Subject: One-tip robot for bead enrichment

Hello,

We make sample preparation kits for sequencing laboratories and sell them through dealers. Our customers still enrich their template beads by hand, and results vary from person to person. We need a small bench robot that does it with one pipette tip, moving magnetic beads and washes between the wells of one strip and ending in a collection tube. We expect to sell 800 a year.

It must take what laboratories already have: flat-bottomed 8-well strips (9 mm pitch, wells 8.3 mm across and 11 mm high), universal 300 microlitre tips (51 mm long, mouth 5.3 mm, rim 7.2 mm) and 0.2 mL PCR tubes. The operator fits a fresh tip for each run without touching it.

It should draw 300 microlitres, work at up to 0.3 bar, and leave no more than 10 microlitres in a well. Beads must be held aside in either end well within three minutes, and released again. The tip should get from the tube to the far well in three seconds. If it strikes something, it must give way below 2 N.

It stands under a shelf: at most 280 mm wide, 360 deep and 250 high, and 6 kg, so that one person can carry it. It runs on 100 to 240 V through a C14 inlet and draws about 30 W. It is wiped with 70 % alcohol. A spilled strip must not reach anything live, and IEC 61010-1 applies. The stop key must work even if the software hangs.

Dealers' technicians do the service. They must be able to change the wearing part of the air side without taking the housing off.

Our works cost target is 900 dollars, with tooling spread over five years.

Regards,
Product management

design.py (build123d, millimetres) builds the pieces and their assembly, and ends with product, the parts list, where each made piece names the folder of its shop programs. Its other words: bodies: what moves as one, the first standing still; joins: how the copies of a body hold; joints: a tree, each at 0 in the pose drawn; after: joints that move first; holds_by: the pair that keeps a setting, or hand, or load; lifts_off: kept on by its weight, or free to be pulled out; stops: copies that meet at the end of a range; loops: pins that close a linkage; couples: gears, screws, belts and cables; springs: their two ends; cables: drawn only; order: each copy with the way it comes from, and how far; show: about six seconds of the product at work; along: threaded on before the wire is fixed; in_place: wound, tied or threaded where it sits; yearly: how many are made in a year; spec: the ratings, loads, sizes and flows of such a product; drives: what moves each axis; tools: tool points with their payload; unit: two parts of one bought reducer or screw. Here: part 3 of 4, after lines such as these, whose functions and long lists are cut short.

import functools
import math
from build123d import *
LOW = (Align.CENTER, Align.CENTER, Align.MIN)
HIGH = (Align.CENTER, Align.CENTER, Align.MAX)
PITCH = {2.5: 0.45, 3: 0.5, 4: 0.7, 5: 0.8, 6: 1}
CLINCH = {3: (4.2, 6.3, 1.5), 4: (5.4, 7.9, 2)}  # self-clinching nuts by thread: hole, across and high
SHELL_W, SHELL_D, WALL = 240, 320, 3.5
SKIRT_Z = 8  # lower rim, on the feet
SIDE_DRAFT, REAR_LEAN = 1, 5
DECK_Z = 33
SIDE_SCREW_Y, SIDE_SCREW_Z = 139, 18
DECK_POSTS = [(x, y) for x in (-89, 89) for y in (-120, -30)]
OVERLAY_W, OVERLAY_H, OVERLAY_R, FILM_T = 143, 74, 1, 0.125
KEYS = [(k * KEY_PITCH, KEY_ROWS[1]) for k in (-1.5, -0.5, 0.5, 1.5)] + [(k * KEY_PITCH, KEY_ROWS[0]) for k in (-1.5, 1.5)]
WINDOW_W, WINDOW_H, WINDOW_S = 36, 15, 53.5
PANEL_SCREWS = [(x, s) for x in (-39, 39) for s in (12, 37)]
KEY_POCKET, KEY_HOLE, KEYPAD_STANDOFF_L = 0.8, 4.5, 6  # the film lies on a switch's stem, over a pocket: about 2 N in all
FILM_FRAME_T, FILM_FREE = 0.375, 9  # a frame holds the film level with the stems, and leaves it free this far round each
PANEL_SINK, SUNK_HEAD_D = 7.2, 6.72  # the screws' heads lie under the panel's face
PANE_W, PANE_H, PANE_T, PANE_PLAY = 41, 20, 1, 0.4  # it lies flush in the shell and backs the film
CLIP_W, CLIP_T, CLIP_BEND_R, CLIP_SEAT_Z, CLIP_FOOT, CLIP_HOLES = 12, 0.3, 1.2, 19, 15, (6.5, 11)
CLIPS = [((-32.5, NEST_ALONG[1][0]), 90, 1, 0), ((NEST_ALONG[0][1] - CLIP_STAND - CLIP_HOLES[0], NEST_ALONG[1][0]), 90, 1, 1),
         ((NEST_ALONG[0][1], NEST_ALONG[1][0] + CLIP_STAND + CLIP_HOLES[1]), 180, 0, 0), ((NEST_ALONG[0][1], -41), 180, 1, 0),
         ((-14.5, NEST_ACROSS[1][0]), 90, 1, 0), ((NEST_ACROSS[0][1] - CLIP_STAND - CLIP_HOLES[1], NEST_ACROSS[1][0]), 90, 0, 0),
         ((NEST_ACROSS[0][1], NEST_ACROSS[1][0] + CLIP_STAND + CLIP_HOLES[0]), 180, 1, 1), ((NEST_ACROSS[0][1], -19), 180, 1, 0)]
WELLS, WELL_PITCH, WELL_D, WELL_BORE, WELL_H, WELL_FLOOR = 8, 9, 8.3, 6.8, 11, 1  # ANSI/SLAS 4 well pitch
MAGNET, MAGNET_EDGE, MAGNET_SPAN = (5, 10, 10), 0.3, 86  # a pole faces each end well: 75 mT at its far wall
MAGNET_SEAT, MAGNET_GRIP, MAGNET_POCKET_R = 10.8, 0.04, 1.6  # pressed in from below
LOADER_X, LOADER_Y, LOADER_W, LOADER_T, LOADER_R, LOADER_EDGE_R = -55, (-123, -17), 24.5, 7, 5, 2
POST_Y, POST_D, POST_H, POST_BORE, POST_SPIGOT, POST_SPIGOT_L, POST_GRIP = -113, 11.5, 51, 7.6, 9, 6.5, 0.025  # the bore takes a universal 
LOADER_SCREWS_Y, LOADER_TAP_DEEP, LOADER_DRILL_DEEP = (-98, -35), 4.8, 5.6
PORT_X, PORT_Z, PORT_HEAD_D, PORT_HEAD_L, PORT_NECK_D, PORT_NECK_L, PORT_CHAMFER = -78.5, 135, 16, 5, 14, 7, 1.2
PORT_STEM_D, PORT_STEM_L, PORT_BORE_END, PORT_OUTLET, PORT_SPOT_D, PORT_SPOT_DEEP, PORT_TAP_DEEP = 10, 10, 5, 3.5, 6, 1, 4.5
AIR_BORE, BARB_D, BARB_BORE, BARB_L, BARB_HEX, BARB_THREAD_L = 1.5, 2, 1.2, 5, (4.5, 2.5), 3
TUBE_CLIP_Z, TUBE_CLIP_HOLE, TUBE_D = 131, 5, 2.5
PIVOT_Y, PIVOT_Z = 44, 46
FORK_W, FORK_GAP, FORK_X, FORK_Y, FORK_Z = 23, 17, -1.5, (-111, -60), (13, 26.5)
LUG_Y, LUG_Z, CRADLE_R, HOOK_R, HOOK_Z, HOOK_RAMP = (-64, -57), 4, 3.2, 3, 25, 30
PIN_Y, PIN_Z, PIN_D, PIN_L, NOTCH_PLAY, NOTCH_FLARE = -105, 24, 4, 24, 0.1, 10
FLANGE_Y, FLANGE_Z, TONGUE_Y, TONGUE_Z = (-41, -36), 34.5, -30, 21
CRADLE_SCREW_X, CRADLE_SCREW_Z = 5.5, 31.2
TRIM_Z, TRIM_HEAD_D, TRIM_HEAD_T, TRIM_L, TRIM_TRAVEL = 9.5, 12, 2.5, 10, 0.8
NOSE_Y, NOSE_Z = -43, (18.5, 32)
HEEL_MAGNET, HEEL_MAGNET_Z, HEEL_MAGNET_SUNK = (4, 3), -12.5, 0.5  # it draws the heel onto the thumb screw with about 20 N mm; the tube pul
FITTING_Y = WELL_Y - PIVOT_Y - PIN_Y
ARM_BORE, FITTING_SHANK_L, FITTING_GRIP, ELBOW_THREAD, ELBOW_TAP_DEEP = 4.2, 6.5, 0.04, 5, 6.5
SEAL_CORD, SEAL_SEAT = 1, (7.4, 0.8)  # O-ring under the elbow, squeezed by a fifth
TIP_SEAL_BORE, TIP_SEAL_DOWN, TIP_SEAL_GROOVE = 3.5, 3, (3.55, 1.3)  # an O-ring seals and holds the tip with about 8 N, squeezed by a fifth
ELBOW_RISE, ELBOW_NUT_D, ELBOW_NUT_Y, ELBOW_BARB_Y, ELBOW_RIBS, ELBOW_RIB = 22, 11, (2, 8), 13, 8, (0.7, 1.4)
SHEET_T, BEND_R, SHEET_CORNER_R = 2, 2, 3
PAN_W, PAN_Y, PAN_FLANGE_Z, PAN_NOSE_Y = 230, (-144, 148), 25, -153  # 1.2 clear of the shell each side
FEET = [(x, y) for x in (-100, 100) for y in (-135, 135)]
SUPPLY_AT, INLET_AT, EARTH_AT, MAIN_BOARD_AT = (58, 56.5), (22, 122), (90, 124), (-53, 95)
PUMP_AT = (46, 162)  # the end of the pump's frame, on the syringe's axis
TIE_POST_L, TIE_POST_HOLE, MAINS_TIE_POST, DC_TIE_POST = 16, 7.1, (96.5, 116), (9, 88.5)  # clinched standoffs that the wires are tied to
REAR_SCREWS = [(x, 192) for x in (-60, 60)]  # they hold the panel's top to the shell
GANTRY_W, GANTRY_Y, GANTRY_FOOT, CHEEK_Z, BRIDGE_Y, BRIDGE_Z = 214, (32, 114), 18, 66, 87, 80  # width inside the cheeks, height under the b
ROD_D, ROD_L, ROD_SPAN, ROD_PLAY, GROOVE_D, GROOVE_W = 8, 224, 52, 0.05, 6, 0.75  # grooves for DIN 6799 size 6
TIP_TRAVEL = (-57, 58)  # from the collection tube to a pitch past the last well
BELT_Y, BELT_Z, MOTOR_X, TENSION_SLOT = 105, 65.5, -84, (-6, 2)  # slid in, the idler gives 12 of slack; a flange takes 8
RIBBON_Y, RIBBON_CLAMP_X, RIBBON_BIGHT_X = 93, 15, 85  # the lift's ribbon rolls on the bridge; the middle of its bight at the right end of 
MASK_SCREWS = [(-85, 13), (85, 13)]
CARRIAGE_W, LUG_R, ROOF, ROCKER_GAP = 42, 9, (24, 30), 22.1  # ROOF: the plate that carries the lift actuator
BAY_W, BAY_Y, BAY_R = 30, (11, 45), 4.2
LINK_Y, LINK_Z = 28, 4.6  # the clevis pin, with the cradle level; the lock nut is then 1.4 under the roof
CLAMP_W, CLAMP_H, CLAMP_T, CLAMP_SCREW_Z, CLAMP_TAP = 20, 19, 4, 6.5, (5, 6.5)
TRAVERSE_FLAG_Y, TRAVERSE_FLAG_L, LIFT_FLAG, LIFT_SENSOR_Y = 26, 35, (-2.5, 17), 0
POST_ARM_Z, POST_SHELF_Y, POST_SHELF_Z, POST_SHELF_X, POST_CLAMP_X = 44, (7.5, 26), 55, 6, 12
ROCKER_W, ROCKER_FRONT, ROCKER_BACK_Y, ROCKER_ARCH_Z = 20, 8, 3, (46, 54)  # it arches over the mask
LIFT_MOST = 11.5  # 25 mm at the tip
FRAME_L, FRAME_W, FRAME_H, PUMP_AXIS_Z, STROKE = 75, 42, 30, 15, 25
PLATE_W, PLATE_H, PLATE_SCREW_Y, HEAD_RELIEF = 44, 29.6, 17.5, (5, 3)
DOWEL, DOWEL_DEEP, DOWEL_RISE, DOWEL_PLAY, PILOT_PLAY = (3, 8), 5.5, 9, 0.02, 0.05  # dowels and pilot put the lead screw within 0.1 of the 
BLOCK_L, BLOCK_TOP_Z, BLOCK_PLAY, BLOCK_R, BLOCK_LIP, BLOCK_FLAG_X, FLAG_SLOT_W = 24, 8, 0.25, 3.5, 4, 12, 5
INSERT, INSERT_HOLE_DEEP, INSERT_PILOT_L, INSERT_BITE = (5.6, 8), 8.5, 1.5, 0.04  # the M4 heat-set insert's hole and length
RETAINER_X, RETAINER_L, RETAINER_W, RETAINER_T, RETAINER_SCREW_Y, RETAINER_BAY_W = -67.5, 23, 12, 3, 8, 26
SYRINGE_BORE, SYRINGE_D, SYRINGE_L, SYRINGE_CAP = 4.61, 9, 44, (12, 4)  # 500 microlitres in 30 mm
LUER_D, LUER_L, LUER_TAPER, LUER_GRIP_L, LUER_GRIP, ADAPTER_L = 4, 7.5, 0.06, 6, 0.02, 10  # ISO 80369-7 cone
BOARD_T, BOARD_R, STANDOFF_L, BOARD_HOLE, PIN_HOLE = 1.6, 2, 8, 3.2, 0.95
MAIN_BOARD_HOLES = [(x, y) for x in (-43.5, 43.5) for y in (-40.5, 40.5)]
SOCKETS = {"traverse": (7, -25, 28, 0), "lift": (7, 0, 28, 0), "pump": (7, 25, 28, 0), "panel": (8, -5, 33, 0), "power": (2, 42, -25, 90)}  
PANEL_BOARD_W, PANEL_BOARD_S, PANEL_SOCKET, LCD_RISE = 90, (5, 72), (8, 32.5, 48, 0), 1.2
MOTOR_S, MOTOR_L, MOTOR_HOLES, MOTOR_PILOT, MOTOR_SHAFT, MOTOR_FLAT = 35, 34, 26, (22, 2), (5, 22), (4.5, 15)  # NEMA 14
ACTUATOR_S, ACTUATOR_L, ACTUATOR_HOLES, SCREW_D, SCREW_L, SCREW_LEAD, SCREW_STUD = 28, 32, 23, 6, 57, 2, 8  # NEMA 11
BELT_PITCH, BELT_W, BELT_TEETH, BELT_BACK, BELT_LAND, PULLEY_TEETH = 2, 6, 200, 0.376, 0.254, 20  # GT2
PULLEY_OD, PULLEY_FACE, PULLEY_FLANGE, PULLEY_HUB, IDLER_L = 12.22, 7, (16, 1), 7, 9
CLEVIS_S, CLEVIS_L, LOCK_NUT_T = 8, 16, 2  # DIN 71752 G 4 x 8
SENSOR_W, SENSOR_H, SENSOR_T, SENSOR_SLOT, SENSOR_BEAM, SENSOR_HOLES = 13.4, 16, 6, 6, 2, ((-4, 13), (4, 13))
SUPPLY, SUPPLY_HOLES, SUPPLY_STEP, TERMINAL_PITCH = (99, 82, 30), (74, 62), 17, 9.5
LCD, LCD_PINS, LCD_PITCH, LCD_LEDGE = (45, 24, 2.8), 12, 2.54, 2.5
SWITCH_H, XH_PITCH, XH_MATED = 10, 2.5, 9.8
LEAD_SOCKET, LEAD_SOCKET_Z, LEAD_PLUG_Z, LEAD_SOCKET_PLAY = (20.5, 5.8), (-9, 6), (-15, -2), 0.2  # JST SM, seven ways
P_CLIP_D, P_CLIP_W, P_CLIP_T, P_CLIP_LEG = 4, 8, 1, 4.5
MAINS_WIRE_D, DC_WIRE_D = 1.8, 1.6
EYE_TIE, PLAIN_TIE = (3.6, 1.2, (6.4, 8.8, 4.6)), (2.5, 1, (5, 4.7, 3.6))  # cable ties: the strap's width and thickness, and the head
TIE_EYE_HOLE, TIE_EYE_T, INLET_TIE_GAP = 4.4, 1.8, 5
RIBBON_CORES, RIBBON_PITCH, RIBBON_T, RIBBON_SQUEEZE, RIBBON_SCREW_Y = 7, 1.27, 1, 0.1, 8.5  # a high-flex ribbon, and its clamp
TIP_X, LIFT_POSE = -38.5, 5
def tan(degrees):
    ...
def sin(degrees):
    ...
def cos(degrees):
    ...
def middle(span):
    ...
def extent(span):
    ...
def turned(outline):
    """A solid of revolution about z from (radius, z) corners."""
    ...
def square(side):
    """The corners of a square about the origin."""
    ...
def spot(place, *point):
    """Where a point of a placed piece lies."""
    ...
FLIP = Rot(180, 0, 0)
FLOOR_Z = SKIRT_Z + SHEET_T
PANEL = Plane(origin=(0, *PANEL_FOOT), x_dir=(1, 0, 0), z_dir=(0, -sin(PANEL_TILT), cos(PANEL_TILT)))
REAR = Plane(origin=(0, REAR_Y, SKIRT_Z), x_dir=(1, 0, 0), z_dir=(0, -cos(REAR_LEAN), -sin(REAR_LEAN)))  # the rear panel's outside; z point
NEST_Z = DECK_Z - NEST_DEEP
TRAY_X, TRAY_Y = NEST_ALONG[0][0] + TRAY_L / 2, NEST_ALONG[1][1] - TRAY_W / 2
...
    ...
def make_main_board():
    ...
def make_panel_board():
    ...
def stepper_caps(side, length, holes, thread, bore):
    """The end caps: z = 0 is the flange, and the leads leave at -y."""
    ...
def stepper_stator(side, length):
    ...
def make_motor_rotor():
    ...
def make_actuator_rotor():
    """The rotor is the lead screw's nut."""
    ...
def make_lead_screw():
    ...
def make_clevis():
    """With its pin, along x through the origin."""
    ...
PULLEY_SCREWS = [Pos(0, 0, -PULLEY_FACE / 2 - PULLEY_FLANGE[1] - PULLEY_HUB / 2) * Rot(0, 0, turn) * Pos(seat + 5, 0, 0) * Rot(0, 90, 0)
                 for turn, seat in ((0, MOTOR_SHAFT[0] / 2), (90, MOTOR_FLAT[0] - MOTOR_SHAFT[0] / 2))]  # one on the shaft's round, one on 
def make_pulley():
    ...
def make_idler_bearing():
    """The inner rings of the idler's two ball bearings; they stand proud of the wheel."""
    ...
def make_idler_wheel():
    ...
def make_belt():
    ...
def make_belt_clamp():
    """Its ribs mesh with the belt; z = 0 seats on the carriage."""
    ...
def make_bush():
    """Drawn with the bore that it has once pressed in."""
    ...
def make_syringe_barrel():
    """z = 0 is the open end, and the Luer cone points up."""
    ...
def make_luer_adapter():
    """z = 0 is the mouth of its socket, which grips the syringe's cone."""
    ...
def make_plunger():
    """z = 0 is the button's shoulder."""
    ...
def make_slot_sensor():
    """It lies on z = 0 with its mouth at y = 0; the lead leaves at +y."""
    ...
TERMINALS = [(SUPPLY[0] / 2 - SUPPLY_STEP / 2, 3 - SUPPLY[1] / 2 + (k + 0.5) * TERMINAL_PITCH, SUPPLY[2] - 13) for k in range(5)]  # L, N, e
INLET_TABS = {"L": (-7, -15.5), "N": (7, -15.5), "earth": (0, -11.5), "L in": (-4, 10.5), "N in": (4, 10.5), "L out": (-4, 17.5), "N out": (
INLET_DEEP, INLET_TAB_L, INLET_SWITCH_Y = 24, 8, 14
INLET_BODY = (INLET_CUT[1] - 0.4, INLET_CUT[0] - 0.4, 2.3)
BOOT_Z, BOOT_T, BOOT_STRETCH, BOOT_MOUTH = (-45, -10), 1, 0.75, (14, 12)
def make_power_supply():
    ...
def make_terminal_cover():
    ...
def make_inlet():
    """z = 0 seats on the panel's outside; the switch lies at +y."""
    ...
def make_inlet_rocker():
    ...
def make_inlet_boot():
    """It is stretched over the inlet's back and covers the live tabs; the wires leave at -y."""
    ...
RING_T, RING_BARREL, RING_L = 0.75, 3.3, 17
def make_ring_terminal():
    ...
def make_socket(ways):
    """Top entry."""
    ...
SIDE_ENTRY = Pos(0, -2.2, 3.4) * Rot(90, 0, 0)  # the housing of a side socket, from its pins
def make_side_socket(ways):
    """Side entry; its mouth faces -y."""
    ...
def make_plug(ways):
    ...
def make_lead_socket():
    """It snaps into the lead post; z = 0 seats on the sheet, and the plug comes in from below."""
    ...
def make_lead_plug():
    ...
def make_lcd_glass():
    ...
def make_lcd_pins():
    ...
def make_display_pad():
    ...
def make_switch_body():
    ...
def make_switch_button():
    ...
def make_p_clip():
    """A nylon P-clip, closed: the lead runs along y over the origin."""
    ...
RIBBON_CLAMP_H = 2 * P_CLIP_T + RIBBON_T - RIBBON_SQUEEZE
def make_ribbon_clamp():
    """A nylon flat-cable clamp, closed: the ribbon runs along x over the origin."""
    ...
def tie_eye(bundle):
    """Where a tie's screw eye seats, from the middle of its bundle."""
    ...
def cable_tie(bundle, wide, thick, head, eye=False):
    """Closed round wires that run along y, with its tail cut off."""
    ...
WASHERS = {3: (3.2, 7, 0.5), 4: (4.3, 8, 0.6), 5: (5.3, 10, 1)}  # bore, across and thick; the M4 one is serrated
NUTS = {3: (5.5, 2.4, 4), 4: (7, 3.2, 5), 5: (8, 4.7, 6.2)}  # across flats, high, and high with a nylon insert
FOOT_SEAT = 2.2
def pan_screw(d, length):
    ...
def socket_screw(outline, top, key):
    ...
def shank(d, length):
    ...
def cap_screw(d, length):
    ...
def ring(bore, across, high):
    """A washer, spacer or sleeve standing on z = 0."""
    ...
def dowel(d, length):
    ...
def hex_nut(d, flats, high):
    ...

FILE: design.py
@functools.cache
def nylon_insert_nut(d):
    flats, high, collar = NUTS[d]
    with BuildPart() as nut:
        add(hex_nut(d, flats, high))
        add(turned([(d / 2, high), (0.47 * flats, high), (0.4 * flats, collar), (d / 2, collar)]))
    return nut.part


@functools.cache
def standoff(length):
    flats = NUTS[3][0]
    with BuildPart() as spacer:
        Cylinder(0.59 * flats, length, align=LOW)
        chamfer(spacer.edges().filter_by(GeomType.CIRCLE), 0.08 * flats)
        with BuildSketch():
            RegularPolygon(flats / 2, 6, major_radius=False, rotation=30)
            Circle(3 / 2, mode=Mode.SUBTRACT)
        extrude(amount=length, mode=Mode.INTERSECT)
    return spacer.part


@functools.cache
def clinch_nut(d):
    hole, across, high = CLINCH[d]
    return turned([(d / 2, -0.9), (hole / 2, -0.9), (hole / 2, 0), (across / 2, 0), (across / 2, high), (d / 2, high)])


def make_tie_post():
    """A self-clinching standoff; z = 0 is flush with the sheet's far face."""
    return ring(4, TIE_POST_HOLE, TIE_POST_L)  # drawn without the head that is sunk in the sheet


@functools.cache
def set_screw(d, length):
    return socket_screw(shank(d, length) + [(d / 2, 0), (0, 0)], 0, d / 2)


def grooved_pin(start, end):
    """Three grooves between these heights throw up the ridges that bite; drawn as it sits in its hole."""
    with BuildPart() as pin:
        add(dowel(PIN_D, PIN_L))
        add(turned([(0, start), (PIN_D / 2, start), (PIN_D / 2 + 0.04, start + 0.5), (PIN_D / 2 + 0.04, end - 0.5), (PIN_D / 2, end), (0, end)]))
        with Locations((0, 0, start)), PolarLocations(PIN_D / 2, 3):
            Box(0.5, 0.5, end - start, rotation=(0, 0, 45), align=LOW, mode=Mode.SUBTRACT)
    return pin.part


def make_insert():
    """z = 0 is its outer end."""
    hole, length = INSERT[0] / 2, INSERT[1]
    knurl = hole + INSERT_BITE  # the knurls are 6.3 across and melt their way in; they are drawn plain, just into the wall
    return turned([(4 / 2, 0), (knurl, 0), (knurl, INSERT_PILOT_L - length), (hole - 0.05, INSERT_PILOT_L - length), (hole - 0.05, -length), (4 / 2, -length)])


def o_ring(bore):
    with BuildPart() as seal:
        Torus((bore + SEAL_CORD) / 2, SEAL_CORD / 2)
    return seal.part


def make_e_clip():
    """Its mouth faces -y."""
    with BuildPart() as clip:
        with BuildSketch():
            Circle(6)
            Circle(GROOVE_D / 2, mode=Mode.SUBTRACT)
            Polygon((-2.65, 0), (-2.65, -1.6), (-4, -6), (4, -6), (2.65, -1.6), (2.65, 0), align=None, mode=Mode.SUBTRACT)
        extrude(amount=0.7)
    return clip.part


def make_foot():
    return turned([(1.65, 0), (1.65, -FOOT_SEAT), (3.4, -FOOT_SEAT), (3.4, -SKIRT_Z), (5.6, -SKIRT_Z), (6.4, 0.8 - SKIRT_Z), (7.5, 0)])


def make_thumb_screw():
    with BuildPart() as screw:
        Cylinder(TRIM_HEAD_D / 2, TRIM_HEAD_T, align=LOW)
        chamfer(screw.edges().filter_by(GeomType.CIRCLE), 0.3)
        with PolarLocations(TRIM_HEAD_D / 2, 34):
            Box(0.6, 0.6, TRIM_HEAD_T, rotation=(0, 0, 45), align=LOW, mode=Mode.SUBTRACT)
        Cylinder(3 / 2, TRIM_L, align=HIGH)
        chamfer(screw.faces().sort_by(Axis.Z)[0].edges(), 0.3)
    return screw.part


# ---------------------------------------------------------------- where everything stands

ALONG_X = Rot(0, 90, 0)
CARRIAGE = Pos(TIP_X - FORK_X, PIVOT_Y, PIVOT_Z)
ROCKER = CARRIAGE * Rot(-LIFT_POSE, 0, 0)
HINGE = ROCKER * Pos(FORK_X, PIN_Y, PIN_Z)
ELBOW_RIM = Vector(NOSE_Z[1] + ELBOW_RISE + ELBOW_NUT_D / 2, FITTING_Y + ELBOW_NUT_Y[1])  # what meets the wall when the arm is tilted back
WALL_GAP = recess_wall(DECK_Z).to_local_coords(HINGE.position).Z
TILT_POSE = math.degrees(math.asin(WALL_GAP / ELBOW_RIM.length) - math.atan2(ELBOW_RIM.Y, ELBOW_RIM.X)) + SIDE_DRAFT - LIFT_POSE
ARM = HINGE * Rot(-TILT_POSE, 0, 0)
FITTING, ELBOW = ARM * Pos(0, FITTING_Y, NOSE_Z[0]), ARM * Pos(0, FITTING_Y, NOSE_Z[1])
TRIM = ROCKER * Pos(FORK_X, LUG_Y[0], TRIM_Z) * Rot(90, 0, 0)


def link_height(lift):
    """The clevis pin over the rocker's pivot."""
    return (LINK_Z - LINK_Y * sin(lift)) / cos(lift)


LINK_TOP = ROOF[0] - CLEVIS_L - LOCK_NUT_T  # the clevis pin, with the lock nut against the roof
LIFT_LEAST = math.degrees(math.asin(LINK_Z / math.hypot(LINK_Y, LINK_TOP)) - math.atan2(LINK_TOP, LINK_Y))  # the stop lies 6 mm of tip travel past the shelf, for scatter and trim; on a floor the arm yields
CLEVIS = CARRIAGE * Pos(0, LINK_Y, link_height(LIFT_POSE))
LIFT_ACTUATOR = CARRIAGE * Pos(0, LINK_Y, ROOF[1]) * FLIP * Rot(0, 0, 90)
LIFT_SCREW = CLEVIS * Pos(0, 0, CLEVIS_L + LOCK_NUT_T) * FLIP
MOTOR = Pos(MOTOR_X, BELT_Y, BRIDGE_Z + SHEET_T) * FLIP * Rot(0, 0, 90)
MOTOR_CASE = MOTOR * Rot(0, 0, 90)  # its lead leaves at the front
HALF_TOOTH = Rot(0, 0, 180 / PULLEY_TEETH)
PULLEY = MOTOR * Pos(0, 0, BRIDGE_Z + SHEET_T - BELT_Z) * HALF_TOOTH
IDLER = Pos(IDLER_X, BELT_Y, BELT_Z)
IDLER_SPACER_L = BRIDGE_Z - BELT_Z - IDLER_L / 2

OUTSIDE, INSIDE = REAR.location, REAR.location * Pos(0, 0, SHEET_T)
PUMP = INSIDE * Pos(*PUMP_AT)
PUMP_ACTUATOR = PUMP * FRAME_END * Pos(0, 0, SHEET_T) * FLIP * Rot(0, 0, -90)
COUPLING = PUMP * Pos(-CHANNEL_L, 0, PUMP_AXIS_Z)
PUMP_SCREW = COUPLING * Pos(BLOCK_L + LOCK_NUT_T, 0) * Rot(0, -90, 0)
SYRINGE = PUMP * Pos(SYRINGE_X, 0, PUMP_AXIS_Z) * Rot(0, -90, 0)
ADAPTER = SYRINGE * Pos(0, 0, SYRINGE_L + LUER_L - LUER_GRIP_L)
POWER_SUPPLY = INSIDE * Pos(*SUPPLY_AT) * Rot(0, 0, 90)
INLET = OUTSIDE * Pos(*INLET_AT) * FLIP * Rot(0, 0, 90)
INLET_ROCKER = INLET * Pos(0, INLET_SWITCH_Y, 2)
EARTH = INSIDE * Pos(*EARTH_AT, WASHERS[4][2])
EARTH_LUGS = [EARTH * Rot(0, 0, 180), EARTH * Pos(0, 0, RING_T + NUTS[4][1]) * Rot(0, 0, 90)]  # the inlet's lies lowest, under a nut of its own
TIE_SEATS = [OUTSIDE * Pos(*at, TIE_POST_L) * Rot(0, 0, turn) for at, turn in zip(TIE_POSTS, (0, -90))]

MAINS_TIE, DC_TIE = [seat * tie_eye(2 * d).inverse() for seat, d in zip(TIE_SEATS, (MAINS_WIRE_D, DC_WIRE_D))]
INLET_BUNDLE = MAINS_WIRE_D * (1 + 1 / cos(30))  # three wires
INLET_TIE = INLET * Pos(0, -INLET_BODY[1] / 2 - BOOT_T - INLET_TIE_GAP, BOOT_Z[0] + BOOT_T + BOOT_MOUTH[1] / 2)  # just outside the boot's mouth
PUMP_CLIP = PUMP * PUMP_CLIP_SEAT
BOARD = INSIDE * Pos(*MAIN_BOARD_AT, STANDOFF_L)
KEYPAD = PANEL.location * Pos(0, 0, -WALL - KEYPAD_STANDOFF_L)  # the panel board's top
DISPLAY = KEYPAD * Pos(0, LCD_S, LCD_RISE)
SIDE_SOCKET = BOARD * Pos(*SOCKETS["panel"][1:3]) * FLIP  # it lies in the hatch's opening, and its mouth faces up
PLUGS = {name: BOARD * socket_seat(*socket) for name, socket in SOCKETS.items()} | {"panel": SIDE_SOCKET * SIDE_ENTRY, "keypad": KEYPAD * Pos(*PANEL_SOCKET[1:3], -BOARD_T) * FLIP}
AXIS_PLUGS, PANEL_PLUGS = [PLUGS[name] for name in ("traverse", "lift", "pump")], [PLUGS["panel"], PLUGS["keypad"]]
RIBBON_CLAMPS = [CARRIAGE * POST_CLAMP, BRIDGE_CLAMP]
SENSORS = [TRAVERSE_SENSOR, CARRIAGE * LIFT_SENSOR, PUMP * PUMP_SENSOR]

TRAY = Pos(TRAY_X, TRAY_Y, NEST_Z)
STRIP_SLIDE = MAGNET_SPAN - MAGNET[0] - (WELLS - 1) * WELL_PITCH - WELL_D  # from magnet to magnet
STRIP = TRAY * STRIP_SEAT * Pos(STRIP_SLIDE / 2, 0)
PORT = recess_wall(PORT_Z).location * Pos(PORT_X, 0)
TUBE_CLIP = recess_wall(TUBE_CLIP_Z).location
LOADER_SEATS = [Pos(LOADER_X, y, DECK_Z - WALL) * FLIP for y in LOADER_SCREWS_Y]


def under(points, z):
    return [Pos(*point, z) * FLIP for point in points]


def from_behind(points, n=0):
    return [OUTSIDE * Pos(*point, n) * FLIP for point in points]


def on_sensor(sensor):
    return [sensor * Pos(*hole, SENSOR_T) for hole in SENSOR_HOLES]


# Small parts of one kind, by what they serve; each goes in against its own z.
# The set screws on the pulley and the screws of motors, belt clamp and cradle take medium threadlocker
SMALL = {
    "Pan screw M3x4": {"supply": from_behind(SUPPLY_SCREWS)},
    "Pan screw M3x5": {"motor": [MOTOR * Pos(*hole, SHEET_T) for hole in square(MOTOR_HOLES)], "main board": [BOARD * Pos(*hole, BOARD_T) for hole in MAIN_BOARD_HOLES]},
    "Pan screw M3x6": {"feet": under(FEET, SKIRT_Z - FOOT_SEAT), "hatch": from_behind(HATCH_SCREWS, -SHEET_T), "board from outside": from_behind(STANDOFFS),
                       **{use: [clamp * RIBBON_SCREW * Pos(0, 0, RIBBON_CLAMP_H)] for use, clamp in zip(("post clamp", "bridge clamp"), RIBBON_CLAMPS)}},
    "Pan screw M3x8": {"loader": [seat * Pos(0, 0, WASHERS[3][2]) for seat in LOADER_SEATS], "pump": from_behind(PUMP_SCREWS), "rear": REAR_SEATS,
                       "lead post": [CARRIAGE * seat * Pos(0, 0, SHEET_T) for seat in LEAD_POST_SCREWS],
                       "motor plate": [PUMP * FRAME_END * Pos(0, way * PLATE_SCREW_Y, SHEET_T) for way in (-1, 1)],
                       "retainer": [PUMP * Pos(RETAINER_X, way * RETAINER_SCREW_Y, RETAINER_Z - RETAINER_T) * FLIP for way in (-1, 1)],
                       "pump clip": [PUMP_CLIP * P_CLIP_HOLE * Pos(0, 0, 2 * P_CLIP_T)]},
    "Pan screw M3x10": {"traverse sensor": on_sensor(SENSORS[0])},
    "Pan screw M3x12": {"lift sensor": on_sensor(SENSORS[1]), "pump sensor": on_sensor(SENSORS[2])},
    "Pan screw M4x6": {"gantry": under(GANTRY_SCREWS, SKIRT_Z), "mask": under(MASK_SCREWS, SKIRT_Z)},
    "Pan screw M4x8": {"sides": [mouth * Pos(0, 0, -(SIDE_SCREW_Z - SKIRT_Z - 4) * tan(SIDE_DRAFT)) for mouth in SIDE_SEATS], "ties": [seat * Pos(0, 0, TIE_EYE_T) for seat in TIE_SEATS]},
    "Cap screw M2.5x6": {"pump actuator": [PUMP_ACTUATOR * Pos(*hole, SHEET_T) for hole in square(ACTUATOR_HOLES)]},
    "Cap screw M2.5x10": {"lift actuator": [LIFT_ACTUATOR * Pos(*hole, extent(ROOF)) for hole in square(ACTUATOR_HOLES)]},
    "Cap screw M3x10": {"cradle": [ROCKER * Pos(way * CRADLE_SCREW_X, FLANGE_Y[0], CRADLE_SCREW_Z) * Rot(90, 0, 0) for way in (-1, 1)]},
    "Cap screw M3x8": {"belt clamp": [CARRIAGE * CLAMP_SEAT * Pos(0, way * CLAMP_SCREW_Z, CLAMP_T) for way in (-1, 1)]},
    "Countersunk screw M3x16": {"keypad": [PANEL.location * Pos(*hole, (SUNK_HEAD_D - PANEL_SINK) / 2 - 0.01) for hole in PANEL_SCREWS]},
    "Tapping screw 2.9x6.5": {"clips": [Pos(p.X, p.Y, CLIP_SEAT_Z - CLIP_T * sum((spot(clip_seat(*c), CLIP_HOLES[c[2]], 0, 0) - p).length < 1 for c in CLIPS)) * FLIP for p in CLIP_SCREWS]},
    "Tapping screw 2.9x9.5": {"roof": [screw * Pos(0, 0, 2 * P_CLIP_T) for screw in ROOF_SCREWS]},
    "Tapping screw 2.9x19": {"deck": under(DECK_POSTS, SKIRT_Z)},
    "Set screw M3x5": {"pulley": [PULLEY * seat for seat in PULLEY_SCREWS]},
    "Washer M3": {"loader washers": LOADER_SEATS},
    "Serrated washer": {"earth seat": [INSIDE * Pos(*EARTH_AT)], "earth washer": [EARTH_LUGS[1] * Pos(0, 0, RING_T)]},
    "Nut M4": {"first earth nut": [EARTH_LUGS[0] * Pos(0, 0, RING_T)], "second earth nut": [EARTH_LUGS[1] * Pos(0, 0, RING_T + WASHERS[4][2])]},
    "Nylon-insert nut M3": {"keypad nuts": [KEYPAD * Pos(*hole, -BOARD_T) * FLIP for hole in PANEL_SCREWS]},
    "Nylon-insert nut M5": {"idler nut": [Pos(IDLER_X, BELT_Y, BRIDGE_Z + SHEET_T + WASHERS[5][2])]},
    "Clinch nut M3": {"chassis M3": [Pos(*at, FLOOR_Z) for at in FEET] + [INSIDE * Pos(*at) for at in HATCH_SCREWS + REAR_SCREWS],
                      "gantry M3": [seat * Pos(0, 0, -SHEET_T) * FLIP for seat in [TRAVERSE_SENSOR * Pos(*hole) for hole in SENSOR_HOLES] + [BRIDGE_CLAMP * RIBBON_SCREW]],
                      "post M3": [RIBBON_CLAMPS[0] * RIBBON_SCREW * Pos(0, 0, -SHEET_T) * FLIP]},
    "Clinch nut M4": {"chassis M4": [Pos(side * (PAN_W / 2 - SHEET_T), SIDE_SCREW_Y, SIDE_SCREW_Z) * Rot(0, -side * 90, 0) for side in (-1, 1)],
                      "mask M4": [Pos(*at, FLOOR_Z + SHEET_T) for at in MASK_SCREWS],
                      "gantry M4": [Pos(*at, FLOOR_Z + SHEET_T) for at in GANTRY_SCREWS]},
    "Lock nut": {"lift nut": [LIFT_SCREW], "pump nut": [PUMP_SCREW]},
    "Keypad standoff": {"keypad standoffs": [KEYPAD * Pos(*hole, KEYPAD_STANDOFF_L) * FLIP for hole in PANEL_SCREWS]},
    "Board standoff": {"board standoffs": [BOARD * Pos(*hole) * FLIP for hole in MAIN_BOARD_HOLES]},
    "Bush": {"carriage bushes": [CARRIAGE * Pos(way * CARRIAGE_W / 2, y, 0) * Rot(0, way * 90, 0) for y in (0, ROD_SPAN) for way in (-1, 1)],
             "rocker bushes": [ROCKER * Pos(way * ROCKER_W / 2, 0, 0) * Rot(0, way * 90, 0) for way in (-1, 1)]},
    "Barb": {"barbs": [PORT * seat for seat in BARB_SEATS]},
    "Dowel": {"dowels": [PUMP * FRAME_END * Pos(*at, -DOWEL_DEEP) for at in DOWELS]},
    "Hinge pin": {"hinge pin": [ARM * ALONG_X * Pos(0, 0, -PIN_L / 2)]},
    "Lift flag": {"lift flag": [ROCKER * Pos(CARRIAGE_W / 2 + SENSOR_T - 1 - PIN_L, *LIFT_FLAG) * ALONG_X]},
    "Pump flag": {"pump flag": [COUPLING * Pos(BLOCK_FLAG_X, 0, FRAME_H + SENSOR_T - PUMP_AXIS_Z - PIN_L)]},
}


def places(kind):
    return [place for group in SMALL[kind].values() for place in group]


if __name__ == "__main__":
    deck_clip, guide_rod, e_clip, foot, bush, sensor = make_deck_clip(), make_guide_rod(), make_e_clip(), make_foot(), make_bush(), make_slot_sensor()
    actuator_caps = stepper_caps(ACTUATOR_S, ACTUATOR_L, ACTUATOR_HOLES, 2.5, 6.7)
    actuator_stator, actuator_rotor, lead_screw = stepper_stator(ACTUATOR_S, ACTUATOR_L), make_actuator_rotor(), make_lead_screw()
    switch_body, switch_button, ring_terminal = make_switch_body(), make_switch_button(), make_ring_terminal()
    axis_socket, axis_plug, panel_plug = make_socket(7), make_plug(7), make_plug(PANEL_SOCKET[0])
    countersunk_screw = socket_screw(shank(3, 16) + [(3 / 2, (3 - SUNK_HEAD_D) / 2), (SUNK_HEAD_D / 2, 0), (0, 0)], 0, 2)
    washer_3, washer_4, lock_nut = ring(*WASHERS[3]), ring(*WASHERS[4]), hex_nut(4, 7, LOCK_NUT_T)
    magnet, barb, p_clip, ribbon_clamp, tie_post = make_magnet(), make_barb(), make_p_clip(), make_ribbon_clamp(), make_tie_post()
    assembly = Compound(children=[
        Location() * make_chassis(),  # Chassis-1
        Location() * make_shell(),  # Shell-1
        OUTSIDE * Pos(0, 0, -SHEET_T) * make_hatch(),  # Hatch-1
        Location() * make_slot_mask(),  # Slot mask-1
        *[Pos(*at, SKIRT_Z) * foot for at in FEET],  # Foot
        PANEL.location * Pos(0, 0, FILM_T + FILM_FRAME_T) * make_overlay(),  # Overlay-1
        PANEL.location * Pos(0, 0, FILM_T) * make_film_frame(),  # Film frame-1
        PANEL.location * make_key_spacer(),  # Key spacer-1
        PANEL.location * Pos(0, WINDOW_S, -PANE_T) * make_display_pane(),  # Display pane-1
        KEYPAD * Pos(0, 0, -BOARD_T) * make_panel_board(),  # Panel board-1
        DISPLAY * make_lcd_glass(),  # Display glass-1
        DISPLAY * make_lcd_pins(),  # Display pins-1
        DISPLAY * Pos(0, 4 - LCD[1] / 2) * make_display_pad(),  # Display pad-1
        *[KEYPAD * Pos(*key) * switch_body for key in KEYS],  # Key switch
        *[KEYPAD * Pos(*key) * switch_button for key in KEYS],  # Key switch button
        *[clip_seat(*clip) * deck_clip for clip in CLIPS],  # Deck clip
        TRAY * make_tray(),  # Tray-1
        *[TRAY * Pos(*at, MAGNET_SEAT) * magnet for at in MAGNETS],  # Magnet
        STRIP * make_strip(),  # Strip-1
        Pos(LOADER_X, middle(LOADER_Y), DECK_Z) * make_loader_base(),  # Loader base-1
        Pos(LOADER_X, POST_Y, DECK_Z + LOADER_T) * make_loader_post(),  # Loader post-1
        PORT * make_wall_port(),  # Wall port-1
        PORT * Pos(0, 0, -WALL) * FLIP * hex_nut(PORT_STEM_D, 16, 5),  # Port nut-1
        TUBE_CLIP * make_tube_clip(),  # Tube clip-1
        Location() * make_gantry(),  # Gantry-1
        *[Pos(0, y, PIVOT_Z) * ALONG_X * guide_rod for y in RODS_Y],  # Guide rod
        *[Pos(x, y, PIVOT_Z) * Rot(90, 0, 0) * Rot(0, way * 90, 0) * e_clip for y in RODS_Y for x, way in GROOVES],  # Rod clip
        MOTOR_CASE * stepper_caps(MOTOR_S, MOTOR_L, MOTOR_HOLES, 3, 5.1),  # Traverse motor caps-1
        MOTOR_CASE * stepper_stator(MOTOR_S, MOTOR_L),  # Traverse motor stator-1
        MOTOR * HALF_TOOTH * make_motor_rotor(),  # Traverse motor rotor-1
        PULLEY * make_pulley(),  # Pulley-1
        IDLER * HALF_TOOTH * make_idler_wheel(),  # Idler wheel-1
        IDLER * make_idler_bearing(),  # Idler bearing-1
        IDLER * Pos(0, 0, IDLER_L / 2) * ring(5.3, 10, IDLER_SPACER_L),  # Idler spacer-1
        IDLER * Pos(0, 0, -IDLER_L / 2) * FLIP * cap_screw(5, 30),  # Idler screw-1
        Pos(IDLER_X, BELT_Y, BRIDGE_Z + SHEET_T) * ring(*WASHERS[5]),  # Idler washer-1
        Pos(MOTOR_X, BELT_Y, BELT_Z) * make_belt(),  # Belt-1
        CARRIAGE * make_carriage(),  # Carriage-1
        CARRIAGE * CLAMP_SEAT * make_belt_clamp(),  # Belt clamp-1
        CARRIAGE * Pos(-BAY_W / 2, TRAVERSE_FLAG_Y, 0) * Rot(0, -90, 0) * dowel(PIN_D, TRAVERSE_FLAG_L),  # Traverse flag-1
        CARRIAGE * LEAD_POST * make_lead_post(),  # Lead post-1
        CARRIAGE * POST_SOCKET * make_lead_socket(),  # Lead socket-1
        CARRIAGE * POST_SOCKET * make_lead_plug(),  # Lead plug-1
        *[place * ribbon_clamp for place in RIBBON_CLAMPS],  # Ribbon clamp
        *[place * p_clip for place in (*ROOF_SEATS, PUMP_CLIP)],  # Cable clip
        *[place * sensor for place in SENSORS],  # Home sensor
        *[place * actuator_caps for place in (LIFT_ACTUATOR, PUMP_ACTUATOR)],  # Actuator caps
        *[place * actuator_stator for place in (LIFT_ACTUATOR, PUMP_ACTUATOR)],  # Actuator stator
        *[place * actuator_rotor for place in (LIFT_ACTUATOR, PUMP_ACTUATOR)],  # Actuator rotor
        *[place * lead_screw for place in (LIFT_SCREW, PUMP_SCREW)],  # Lead screw
        CLEVIS * make_clevis(),  # Clevis-1
        ROCKER * make_rocker(),  # Rocker-1
        ROCKER * make_cradle(),  # Cradle-1
        TRIM * make_trim_spring(),  # Trim spring-1
        TRIM * Pos(0, 0, TRIM_SPRING_L) * make_thumb_screw(),  # Thumb screw-1
        ARM * make_arm(),  # Arm-1
        ARM * HEEL_POCKET * Pos(0, 0, -HEEL_MAGNET[1] - HEEL_MAGNET_SUNK) * dowel(*HEEL_MAGNET),  # Heel magnet-1
        FITTING * make_tip_fitting(),  # Tip fitting-1
        FITTING * Pos(0, 0, TIP_SEAL_Z) * o_ring(TIP_SEAL_BORE),  # Tip seal-1
        FITTING * Pos(0, 0, TIP_MOUTH_Z) * make_tip(),  # Tip-1
        ELBOW * make_elbow(),  # Elbow-1
        ELBOW * Pos(0, 0, -SEAL_SEAT[1] / 2) * o_ring(ELBOW_THREAD),  # Elbow seal-1
        PUMP * make_pump_frame(),  # Pump frame-1
        PUMP * FRAME_END * make_motor_plate(),  # Motor plate-1
        COUPLING * make_coupling_block(),  # Coupling block-1
        COUPLING * Pos(BLOCK_L, 0) * ALONG_X * make_insert(),  # Insert-1
        SYRINGE * make_syringe_barrel(),  # Syringe barrel-1
        ADAPTER * make_luer_adapter(),  # Luer adapter-1
        COUPLING * Pos(BLOCK_LIP, 0) * Rot(0, -90, 0) * make_plunger(),  # Syringe plunger-1
        PUMP * Pos(RETAINER_X, 0, RETAINER_Z - RETAINER_T) * make_syringe_retainer(),  # Syringe retainer-1
        POWER_SUPPLY * make_power_supply(),  # Power supply-1
        POWER_SUPPLY * make_terminal_cover(),  # Terminal cover-1
        INLET * make_inlet(),  # Mains inlet-1
        INLET_ROCKER * Rot(0, -9, 0) * make_inlet_rocker(),  # Mains switch-1
        INLET * make_inlet_boot(),  # Inlet boot-1
        OUTSIDE * Pos(*EARTH_AT) * dowel(4, 12),  # Earth stud-1
        *[place * ring_terminal for place in EARTH_LUGS],  # Earth lug
        *[OUTSIDE * Pos(*at) * tie_post for at in TIE_POSTS],  # Tie post
        MAINS_TIE * cable_tie(2 * MAINS_WIRE_D, *EYE_TIE, eye=True),  # Mains tie-1
        DC_TIE * cable_tie(2 * DC_WIRE_D, *EYE_TIE, eye=True),  # Supply tie-1
        INLET_TIE * cable_tie(INLET_BUNDLE, *PLAIN_TIE),  # Inlet tie-1
        BOARD * make_main_board(),  # Main board-1
        *[place * axis_socket for place in AXIS_PLUGS],  # Axis socket
        *[place * axis_plug for place in AXIS_PLUGS],  # Axis plug
        SIDE_SOCKET * make_side_socket(PANEL_SOCKET[0]),  # Side socket-1
        PLUGS["keypad"] * make_socket(PANEL_SOCKET[0]),  # Panel socket-1
        *[place * panel_plug for place in PANEL_PLUGS],  # Panel plug
        PLUGS["power"] * make_socket(2),  # Power socket-1
        PLUGS["power"] * make_plug(2),  # Power plug-1
        *[place * pan_screw(3, 4) for place in places("Pan screw M3x4")],  # Pan screw M3x4
        *[place * pan_screw(3, 5) for place in places("Pan screw M3x5")],  # Pan screw M3x5
        *[place * pan_screw(3, 6) for place in places("Pan screw M3x6")],  # Pan screw M3x6
        *[place * pan_screw(3, 8) for place in places("Pan screw M3x8")],  # Pan screw M3x8
        *[place * pan_screw(3, 10) for place in places("Pan screw M3x10")],  # Pan screw M3x10
        *[place * pan_screw(3, 12) for place in places("Pan screw M3x12")],  # Pan screw M3x12
        *[place * pan_screw(4, 6) for place in places("Pan screw M4x6")],  # Pan screw M4x6
        *[place * pan_screw(4, 8) for place in places("Pan screw M4x8")],  # Pan screw M4x8
        *[place * cap_screw(2.5, 6) for place in places("Cap screw M2.5x6")],  # Cap screw M2.5x6
        *[place * cap_screw(2.5, 10) for place in places("Cap screw M2.5x10")],  # Cap screw M2.5x10
        *[place * cap_screw(3, 8) for place in places("Cap screw M3x8")],  # Cap screw M3x8
        *[place * cap_screw(3, 10) for place in places("Cap screw M3x10")],  # Cap screw M3x10
        *[place * countersunk_screw for place in places("Countersunk screw M3x16")],  # Countersunk screw M3x16
        *[place * pan_screw(2.9, 6.5) for place in places("Tapping screw 2.9x6.5")],  # Tapping screw 2.9x6.5
        *[place * pan_screw(2.9, 9.5) for place in places("Tapping screw 2.9x9.5")],  # Tapping screw 2.9x9.5
        *[place * pan_screw(2.9, 19) for place in places("Tapping screw 2.9x19")],  # Tapping screw 2.9x19
        *[place * set_screw(3, 5) for place in places("Set screw M3x5")],  # Set screw M3x5
        *[place * washer_3 for place in places("Washer M3")],  # Washer M3
        *[place * washer_4 for place in places("Serrated washer")],  # Serrated washer
        *[place * hex_nut(4, *NUTS[4][:2]) for place in places("Nut M4")],  # Nut M4
        *[place * nylon_insert_nut(3) for place in places("Nylon-insert nut M3")],  # Nylon-insert nut M3
        *[place * nylon_insert_nut(5) for place in places("Nylon-insert nut M5")],  # Nylon-insert nut M5
        *[place * clinch_nut(3) for place in places("Clinch nut M3")],  # Clinch nut M3
        *[place * clinch_nut(4) for place in places("Clinch nut M4")],  # Clinch nut M4
        *[place * lock_nut for place in places("Lock nut")],  # Lock nut
        *[place * standoff(KEYPAD_STANDOFF_L) for place in places("Keypad standoff")],  # Keypad standoff
        *[place * standoff(STANDOFF_L) for place in places("Board standoff")],  # Board standoff
        *[place * bush for place in places("Bush")],  # Bush
        *[place * barb for place in places("Barb")],  # Barb
        *[place * dowel(*DOWEL) for place in places("Dowel")],  # Dowel
        *[place * grooved_pin(PIN_L / 3, 2 * PIN_L / 3) for place in places("Hinge pin")],  # Hinge pin
        *[place * dowel(PIN_D, PIN_L) for place in places("Lift flag")],  # Lift flag
        *[place * grooved_pin(1, PIN_L / 2) for place in places("Pump flag")],  # Pump flag
    ])


# ---------------------------------------------------------------- the product


def xyz(place, *point):
    return list(spot(place, *point) if point else place.position)


def way(place, *direction):
    """A direction of a placed piece; its z, if none is given."""
    return list(spot(place, *(direction or (0, 0, 1))) - place.position)


def each(name, count):
    return [f"{name}-{k + 1}" for k in range(count)]


SERVING = {use: [(f"{kind}-{[id(p) for p in places(kind)].index(id(place)) + 1}", place) for place in group] for kind in SMALL for use, group in SMALL[kind].items()}


def small(*uses):
    return [copy for use in uses for copy, place in SERVING[use]]


def put(copies, source=(0, 0, 1), travel=40):
    return {"put": [copies] if isinstance(copies, str) else copies, "from": list(source), "travel": travel}

def fit(use, travel=20):
    """The steps that bring in these small parts, each along its own axis."""
    steps = {}
    for copy, place in SERVING[use]:
        steps.setdefault(tuple(round(v, 6) for v in way(place)), []).append(copy)
    return [put(copies, source, travel) for source, copies in steps.items()]


def made(folder, material, finish, **more):
    return {"folder": folder, "material": material, "finish": finish, **more}


def bought(name, material, finish, grams, **more):
    return {"bought": name, "material": material, "finish": finish, "grams": grams, **more}


def thread(male, d, start, end, pitch=None):
    return {"male": male, "d": d, "pitch": pitch or PITCH[d], "from": list(start), "to": list(end)}


def cable(d, finish, *points):
    """Each point: body, place, then the spot and the heading in that place."""
    return {"d": d, "finish": finish, "through": [[body, xyz(place, *at), way(place, *heading)] for body, place, at, heading in points]}


STEEL, ALUMINIUM, ACETAL = "galvanised steel DX51D", "aluminium 6061-T6", "acetal (POM)"
TRAVERSE_MOTOR = "NEMA stepper motor 14, 35 x 34, D shaft 5, 0.18 N m, 0.8 A"
ACTUATOR = "NEMA 11 non-captive lead screw stepper actuator 28 x 32, Tr6 x 2, 0.75 A, 50 N"
IDLER_UNIT = "GT2 idler pulley, 20 teeth, 6 mm belt, on two ball bearings, bore 5"
SYRINGE_UNIT = "gas-tight glass syringe 500 microlitres, 30 mm stroke, PTFE plunger seal, Luer cone"
SUPPLY_UNIT = "enclosed power supply 24 V 50 W, 2.2 A, 99 x 82 x 30"
INLET_UNIT = "IEC appliance inlet with switch and fuse, C14, 10 A, snap-in, 2 mm, with a 5 x 20 fuse T1.6 A"
LCD_UNIT = "four-digit LCD, 45 x 24, 12 pins along its top edge"
SWITCH_UNIT = f"tactile switch 6 x 6 x {SWITCH_H}, surface mount, 1.6 N"

WORLD, UP, DOWN, RIGHT, LEFT, BACK, FRONT = Location(), (0, 0, 1), (0, 0, -1), (1, 0, 0), (-1, 0, 0), (0, 1, 0), (0, -1, 0)
INWARD, OUTWARD, PANEL_OUT, PANEL_IN = way(OUTSIDE), way(OUTSIDE, *DOWN), way(KEYPAD), way(KEYPAD, *DOWN)
TRAVERSE_RANGE = [x - TIP_X for x in TIP_TRAVEL]
LOWEST_TIP, LOW_TIP, HIGH_TIP = LIFT_LEAST - LIFT_POSE, -LIFT_POSE, LIFT_MOST - LIFT_POSE  # the stop, the stored bottom, and home
TRIM_TURN = 360 * TRIM_TRAVEL / PITCH[3]
LIFT_STROKE = [link_height(lift) - link_height(LIFT_POSE) for lift in (LIFT_MOST, LIFT_LEAST)]
WELL_PLAY = 1.5  # the tip goes this far off a well's middle before it pushes the strip
RIBBON_R = (PIVOT_Z + POST_SHELF_Z - BRIDGE_Z - SHEET_T + RIBBON_CLAMP_H / 2 - RIBBON_T / 2) / 2
BIGHT = Pos(RIBBON_BIGHT_X - TRAVERSE_RANGE[1] / 2, RIBBON_Y, BRIDGE_Z + SHEET_T + RIBBON_T / 2 + RIBBON_R)  # it rolls half as far as the carriage goes
CAP_SIDE = (0, -ACTUATOR_S / 2, 5 - ACTUATOR_L)  # where an actuator's leads come out


def well(number):
    """The traverse that brings the tip over a well."""
    return STRIP.position.X + (number - (WELLS + 1) / 2) * WELL_PITCH - TIP_X


def inlet_tab(name):
    return "frame", INLET, (*INLET_TABS[name], -INLET_DEEP - INLET_TAB_L)


def to_terminal(k):
    """The last stretch of a wire into a terminal of the supply."""
    x, y, z = TERMINALS[k]
    return [("frame", POWER_SUPPLY, (x + 10, y, z + 2.5), LEFT), ("frame", POWER_SUPPLY, (x + 3, y, z + 2.5), LEFT)]


def through_tie(tie, way_through, x, z):
    """In and out of a cable tie, so far off its middle."""
    return [("frame", tie, (x, end * way_through * EYE_TIE[0] / 2, z), (0, way_through, 0)) for end in (-1, 1)]


def out_of_boot(side):
    """A mains wire through the tie at the boot's mouth: earth, in the middle, lies nearest to the panel."""
    off = (INLET_BUNDLE - MAINS_WIRE_D) / 2
    return through_tie(INLET_TIE, -1, off * sin(120 * side), off * cos(120 * side))


def through_clip(seat, way_through):
    """In and out of a P-clip."""
    return [("frame", seat, (0, end * way_through * P_CLIP_W / 2, P_CLIP_D / 2 + P_CLIP_T), (0, way_through, 0)) for end in (-1, 1)]


def through_clamp(body, k, way_through, y):
    """In and out of a clamp of the ribbon."""
    return [(body, RIBBON_CLAMPS[k], (end * way_through * P_CLIP_W / 2, y, RIBBON_CLAMP_H / 2), (way_through, 0, 0)) for end in (-1, 1)]


def to_plug(name, x=0):
    return "frame", PLUGS[name], (x, -0.5, XH_MATED), DOWN


def ribbon_core(k):
    """The core that lies k pitches off the middle; the cores are parted behind each clamp, and fan out to their contacts."""
    y, contact, plug = k * RIBBON_PITCH, k * XH_PITCH, PLUGS["lift"].position
    lane = plug.X + y
    return cable(RIBBON_T, "grey plastic", ("carriage", CARRIAGE * POST_SOCKET, (contact, 0, LEAD_PLUG_Z[0]), DOWN), ("carriage", RIBBON_CLAMPS[0], (-14, y - 3, 12 + y / 2), (0, 0.3, -0.95)),
                 *through_clamp("carriage", 0, 1, y), ("frame", BIGHT, (0, y, RIBBON_R), RIGHT), ("frame", BIGHT, (RIBBON_R, y, 0), DOWN), ("frame", BIGHT, (0, y, -RIBBON_R), LEFT),
                 *through_clamp("frame", 1, -1, y), ("frame", WORLD, (-40, RIBBON_Y + y, 83), LEFT), ("frame", WORLD, (lane, 106, 83), BACK), ("frame", WORLD, (lane, 116, 93), UP),
                 ("frame", WORLD, (lane, 112, 118), UP), to_plug("lift", contact))


product = {
    "name": "Bead enrichment robot",
    "yearly": 800,
    "pieces": {
        "Shell": made("shell", "ABS V0", "#f1f0ec plastic"),
        "Chassis": made("chassis", STEEL, "zinc steel"),
        "Gantry": made("gantry", STEEL, "zinc steel"),
        "Hatch": made("hatch", STEEL, "zinc steel"),
        "Motor plate": made("motor_plate", STEEL, "zinc steel"),
        "Lead post": made("lead_post", STEEL, "zinc steel"),
        "Slot mask": made("slot_mask", "steel DC01", "black paint"),
        "Overlay": made("overlay", "PET", "clear"),
        "Film frame": made("film_frame", "PET", "clear"),
        "Key spacer": made("key_spacer", "PET", "#5c5e68 plastic"),
        "Display pane": made("display_pane", "acrylic", "clear"),
        "Deck clip": made("deck_clip", "stainless spring steel 301", "stainless steel", flexible=True),
        "Tray": made("tray", ACETAL, "white plastic"),
        "Loader base": made("loader_base", ALUMINIUM, "black anodised"),
        "Loader post": made("loader_post", ALUMINIUM, "black anodised"),
        "Wall port": made("wall_port", ACETAL, "black plastic", threads=[thread(True, PORT_STEM_D, (0, 0, -PORT_STEM_L), (0, 0, 1 - WALL), 1),
                                                                         *[thread(False, 3, xyz(seat), xyz(seat, 0, 0, -PORT_TAP_DEEP)) for seat in BARB_SEATS]]),
        "Guide rod": made("guide_rod", "hardened shaft steel", "ground steel"),
        "Carriage": made("carriage", ALUMINIUM, "black anodised"),
        "Rocker": made("rocker", ALUMINIUM, "black anodised"),
        "Cradle": made("cradle", ALUMINIUM, "black anodised"),
        "Trim spring": made("trim_spring", "stainless steel 304", "stainless steel"),
        "Arm": made("arm", ACETAL, "white plastic"),
        "Tip fitting": made("tip_fitting", "stainless steel 303", "stainless steel"),
        "Pump frame": made("pump_frame", ALUMINIUM, "aluminium"),
        "Coupling block": made("coupling_block", ACETAL, "white plastic"),
        "Syringe retainer": made("syringe_retainer", ACETAL, "white plastic"),
        "Main board": made("main_board", "FR4", "green plastic"),
        "Panel board": made("panel_board", "FR4", "green plastic"),
        "Traverse motor caps": bought(TRAVERSE_MOTOR, "die-cast aluminium", "aluminium", 32, threads=[thread(False, 3, (*p, 0), (*p, -4)) for p in square(MOTOR_HOLES)]),
        "Traverse motor stator": bought(TRAVERSE_MOTOR, "laminated steel", "black paint", 95),
        "Traverse motor rotor": bought(TRAVERSE_MOTOR, "stainless steel 303", "ground steel", 43),
        "Actuator caps": bought(ACTUATOR, "die-cast aluminium", "aluminium", 24, threads=[thread(False, 2.5, (*p, 0), (*p, -4.5)) for p in square(ACTUATOR_HOLES)]),
        "Actuator stator": bought(ACTUATOR, "laminated steel", "black paint", 62),
        "Actuator rotor": bought(ACTUATOR, "steel", "ground steel", 22),
        "Lead screw": bought(ACTUATOR, "stainless steel 303", "stainless steel", 11, threads=[thread(True, 4, (0, 0, 0), (0, 0, SCREW_STUD))]),
        "Clevis": bought("clevis DIN 71752 G 4 x 8, M4, with pin and clip", "steel", "zinc steel", 6, threads=[thread(False, 4, (0, 0, CLEVIS_L), (0, 0, 8))]),
        "Pulley": bought("GT2 drive pulley, 20 teeth, bore 5, hub tapped for two set screws", "aluminium 6061", "aluminium", 6,
                         threads=[thread(False, 3, xyz(seat, 0, 0, -4.5), xyz(seat, 0, 0, 0.5)) for seat in PULLEY_SCREWS]),
        "Idler wheel": bought(IDLER_UNIT, "aluminium 6061", "aluminium", 3),
        "Idler bearing": bought(IDLER_UNIT, "bearing steel", "ground steel", 2),
        "Idler spacer": bought("aluminium round spacer M5 x 10, plain, outside 10", "aluminium 6061", "aluminium", 1.5),
        "Belt": bought("timing belt round-tooth 2 mm, 6 wide, endless, 400 long, 200 teeth", "rubber", "black rubber", 2.9, flexible=True),
        "Belt clamp": bought("toothed clamp plate for GT2 belt 6 wide, aluminium", "aluminium 6061", "aluminium", 3.5),
        "Bush": bought("flanged plain bush 8 x 10 x 10, flange 15, plastic", "filled pa6 with solid lubricant", "dark grey plastic", 0.55),
        "Home sensor": bought("slotted optical home sensor PM-U25, 5 to 24 V, 15 mA, NPN, with lead", "pbt", "black plastic", 2),
        "Syringe barrel": bought(SYRINGE_UNIT, "glass", "clear", 8),
        "Syringe plunger": bought(SYRINGE_UNIT, "stainless steel 316", "stainless steel", 3.5),
        "Luer adapter": bought("female Luer to 1.6 mm barb adapter, polypropylene", "pp", "#f4f4f0 plastic", 0.25),
        "Barb": bought("barb fitting M3 to 1.6 mm, with gasket, nickel-plated brass", "brass", "nickel", 0.5, threads=[thread(True, 3, (0, 0, 0), (0, 0, -BARB_THREAD_L))]),
        "Port nut": {"bought": f"ISO4035 M{PORT_STEM_D}x1"},
        "Tube clip": bought("push-mount nylon loop clip, 12 mm, split barb for a 5 mm hole, black", "pa6", "black plastic", 0.4, flexible=True),
        "Elbow": bought("Luer lock elbow, M5 to 1.6 mm barb, polypropylene", "pp", "#f4f4f0 plastic", 1.7, threads=[thread(True, ELBOW_THREAD, (0, 0, 0), (0, 0, -5))]),
        "Elbow seal": {"bought": f"ORING {ELBOW_THREAD}x{SEAL_CORD}", "material": "rubber NBR"},
        "Tip seal": {"bought": f"ORING {TIP_SEAL_BORE}x{SEAL_CORD}", "material": "rubber NBR"},
        "Tip": bought("universal pipette tip 300 microlitres, mouth 5.3, rim 7.2", "pp", "clear", 0.27),  # its filter plug is left out
        "Strip": bought("8-well strip, flat bottom, 9 mm pitch", "ps", "clear", 2.4, prop=True),
        "Thumb screw": bought("knurled thumb screw M3 x 10, low, head 12 x 2.5, magnetic stainless", "stainless steel 430", "stainless steel", 2.6, threads=[thread(True, 3, (0, 0, 0), (0, 0, -TRIM_L))]),
        "Foot": bought("rubber foot 15 x 8, screw hole M3, 5 kg", "rubber", "black rubber", 1.6),
        "Power supply": bought(SUPPLY_UNIT, "aluminium", "aluminium", 230,
                               threads=[thread(False, 3, (x * SUPPLY_HOLES[0], y * SUPPLY_HOLES[1], 0), (x * SUPPLY_HOLES[0], y * SUPPLY_HOLES[1], 3)) for x, y in square(1)]),
        "Terminal cover": bought(SUPPLY_UNIT, "pc", "clear", 1.5),
        "Mains inlet": bought(INLET_UNIT, "pa6", "black plastic", 27),
        "Mains switch": bought(INLET_UNIT, "pc", "red plastic", 1.5),
        "Inlet boot": bought("insulating boot for a mains inlet with switch, rubber", "rubber", "black rubber", 9),
        "Earth lug": bought("insulated ring lug M4 for 0.75 mm2", "copper, tinned", "tin", 0.64),
        "Display glass": bought(LCD_UNIT, "glass", "#8c937f plastic", 6.9),
        "Display pins": bought(LCD_UNIT, "tinned bronze", "tin", 0.42),
        "Display pad": bought("double-sided foam tape 40 x 6 x 1.2", "foam", "black rubber", 0.03),
        "Key switch": bought(SWITCH_UNIT, "pa6", "black plastic", 0.25),
        "Key switch button": bought(SWITCH_UNIT, "pom", "white plastic", 0.09),
        **{name: bought(f"hexagon standoff M3 x {length}, female-female, 5.5 across flats, brass", "brass", "brass", grams,
                        threads=[thread(False, 3, (0, 0, end), (0, 0, length / 2)) for end in (0, length)])
           for name, length, grams in (("Keypad standoff", KEYPAD_STANDOFF_L, 1.05), ("Board standoff", STANDOFF_L, 1.41))},
        "Cable clip": bought("nylon P-clip 4 mm, 8 wide, M3, black", "pa6", "black plastic", 0.25, flexible=True),
        "Ribbon clamp": bought("nylon flat-cable clamp for a ribbon 9 x 1, one screw M3, black", "pa6", "black plastic", 0.35, flexible=True),
        **{f"{name} tie": bought("screw-mount nylon cable tie, 3.6 wide, eye for M4, closed on two wires", "pa66", "#f4f4f0 plastic", 0.81) for name in ("Mains", "Supply")},
        "Inlet tie": bought("nylon cable tie, 2.5 wide, closed on three wires", "pa66", "#f4f4f0 plastic", 0.3),
        "Lead socket": bought("JST SM wire-to-wire housing, 7 ways, snaps into a 2 mm panel, 3 A", "pa6", "black plastic", 1.5),
        "Lead plug": bought("JST SM wire-to-wire mating housing, 7 ways, 3 A", "pa6", "black plastic", 1.4),
        "Serrated washer": bought("serrated lock washer DIN 6798 A, for M4", "spring steel", "zinc steel", 0.16),  # drawn flat and without its teeth
        "Hinge pin": bought("centre-grooved pin ISO 8742, 4 x 24, stainless", "stainless steel 303", "stainless steel", 2.3),
        "Pump flag": bought("half-length grooved pin ISO 8745, 4 x 24, stainless", "stainless steel 303", "stainless steel", 2.3),
        **{f"{name} socket": bought(f"JST XH socket B{ways}B-XH-A, 3 A", "pa6", "white plastic", 0.1 * ways) for name, ways in (("Axis", 7), ("Panel", 8), ("Power", 2))},
        "Side socket": bought("JST XH side-entry socket S8B-XH-A, 3 A", "pa6", "white plastic", 1),
        **{f"{name} plug": bought(f"JST XH plug XHP-{ways}, 3 A", "pa6", "white plastic", 0.1 * ways) for name, ways in (("Axis", 7), ("Panel", 8), ("Power", 2))},
        **{kind: {"bought": f"{standard} {kind.split()[-1]}"} for kind in SMALL for start, standard in (
            ("Pan", "ISO7045"), ("Countersunk", "ISO10642"), ("Tapping", "TAPPING"), ("Set", "ISO4026"), ("Washer", "ISO7089"), ("Nut", "ISO4032"),
            ("Nylon-insert", "ISO10511"), ("Clinch", "CLINCH")) if kind.startswith(start)},
        **{kind: {"bought": f"ISO4762 {kind.split()[-1]}", "finish": "blackened steel"} for kind in SMALL if kind.startswith("Cap")},
        "Traverse flag": {"bought": f"ISO2338 {PIN_D}x{TRAVERSE_FLAG_L}"},
        "Lift flag": {"bought": f"ISO2338 {PIN_D}x{PIN_L}"},
        "Dowel": {"bought": f"ISO2338 {DOWEL[0]}x{DOWEL[1]}"},
        "Insert": bought("brass heat-set insert M4 x 8 for a 5.6 hole", "brass", "brass", 1, threads=[thread(False, 4, (0, 0, 0), (0, 0, -INSERT[1]))]),
        "Magnet": bought("neodymium block magnet N52, 10 x 10 x 5, poles on the broad faces, nickel plated", "neodymium", "nickel", 3.75),
        "Heel magnet": {"bought": f"MAGNET {HEEL_MAGNET[0]}x{HEEL_MAGNET[1]}"},
        "Rod clip": {"bought": f"DIN6799 {GROOVE_D}"},
        "Lock nut": {"bought": "ISO4035 M4"},
        "Idler screw": {"bought": "ISO4762 M5x30"},
        "Idler washer": {"bought": "ISO7089 M5"},
        "Earth stud": {"bought": "STUD M4x12"},
        "Tie post": {"bought": f"STANDOFF M4x{TIE_POST_L}"},
    },
    "bodies": {
        "frame": ["Chassis-1"],
        "carriage": ["Carriage-1", "Belt clamp-1", "Traverse flag-1", "Lead post-1", "Lead socket-1", "Lead plug-1", "Ribbon clamp-1", "Home sensor-2", "Actuator caps-1", "Actuator stator-1",
                     *small("carriage bushes", "lift actuator", "belt clamp", "lift sensor", "lead post", "post clamp", "post M3")],
        "cradle": ["Rocker-1", "Cradle-1", "Trim spring-1", *small("rocker bushes", "lift flag", "cradle")],
        "arm": ["Arm-1", "Heel magnet-1", "Tip fitting-1", "Tip seal-1", "Tip-1", "Elbow-1", "Elbow seal-1", *small("hinge pin")],
        "thumb screw": ["Thumb screw-1"],
        "lift screw": ["Lead screw-1", "Clevis-1", *small("lift nut")],
        "lift rotor": ["Actuator rotor-1"],
        "plunger": ["Coupling block-1", "Insert-1", "Lead screw-2", "Syringe plunger-1", *small("pump nut", "pump flag")],
        "pump rotor": ["Actuator rotor-2"],
        "pulley": ["Traverse motor rotor-1", "Pulley-1", *small("pulley")],
        "idler": ["Idler wheel-1"],
        "strip": ["Strip-1"],
        "mains switch": ["Mains switch-1"],
    },
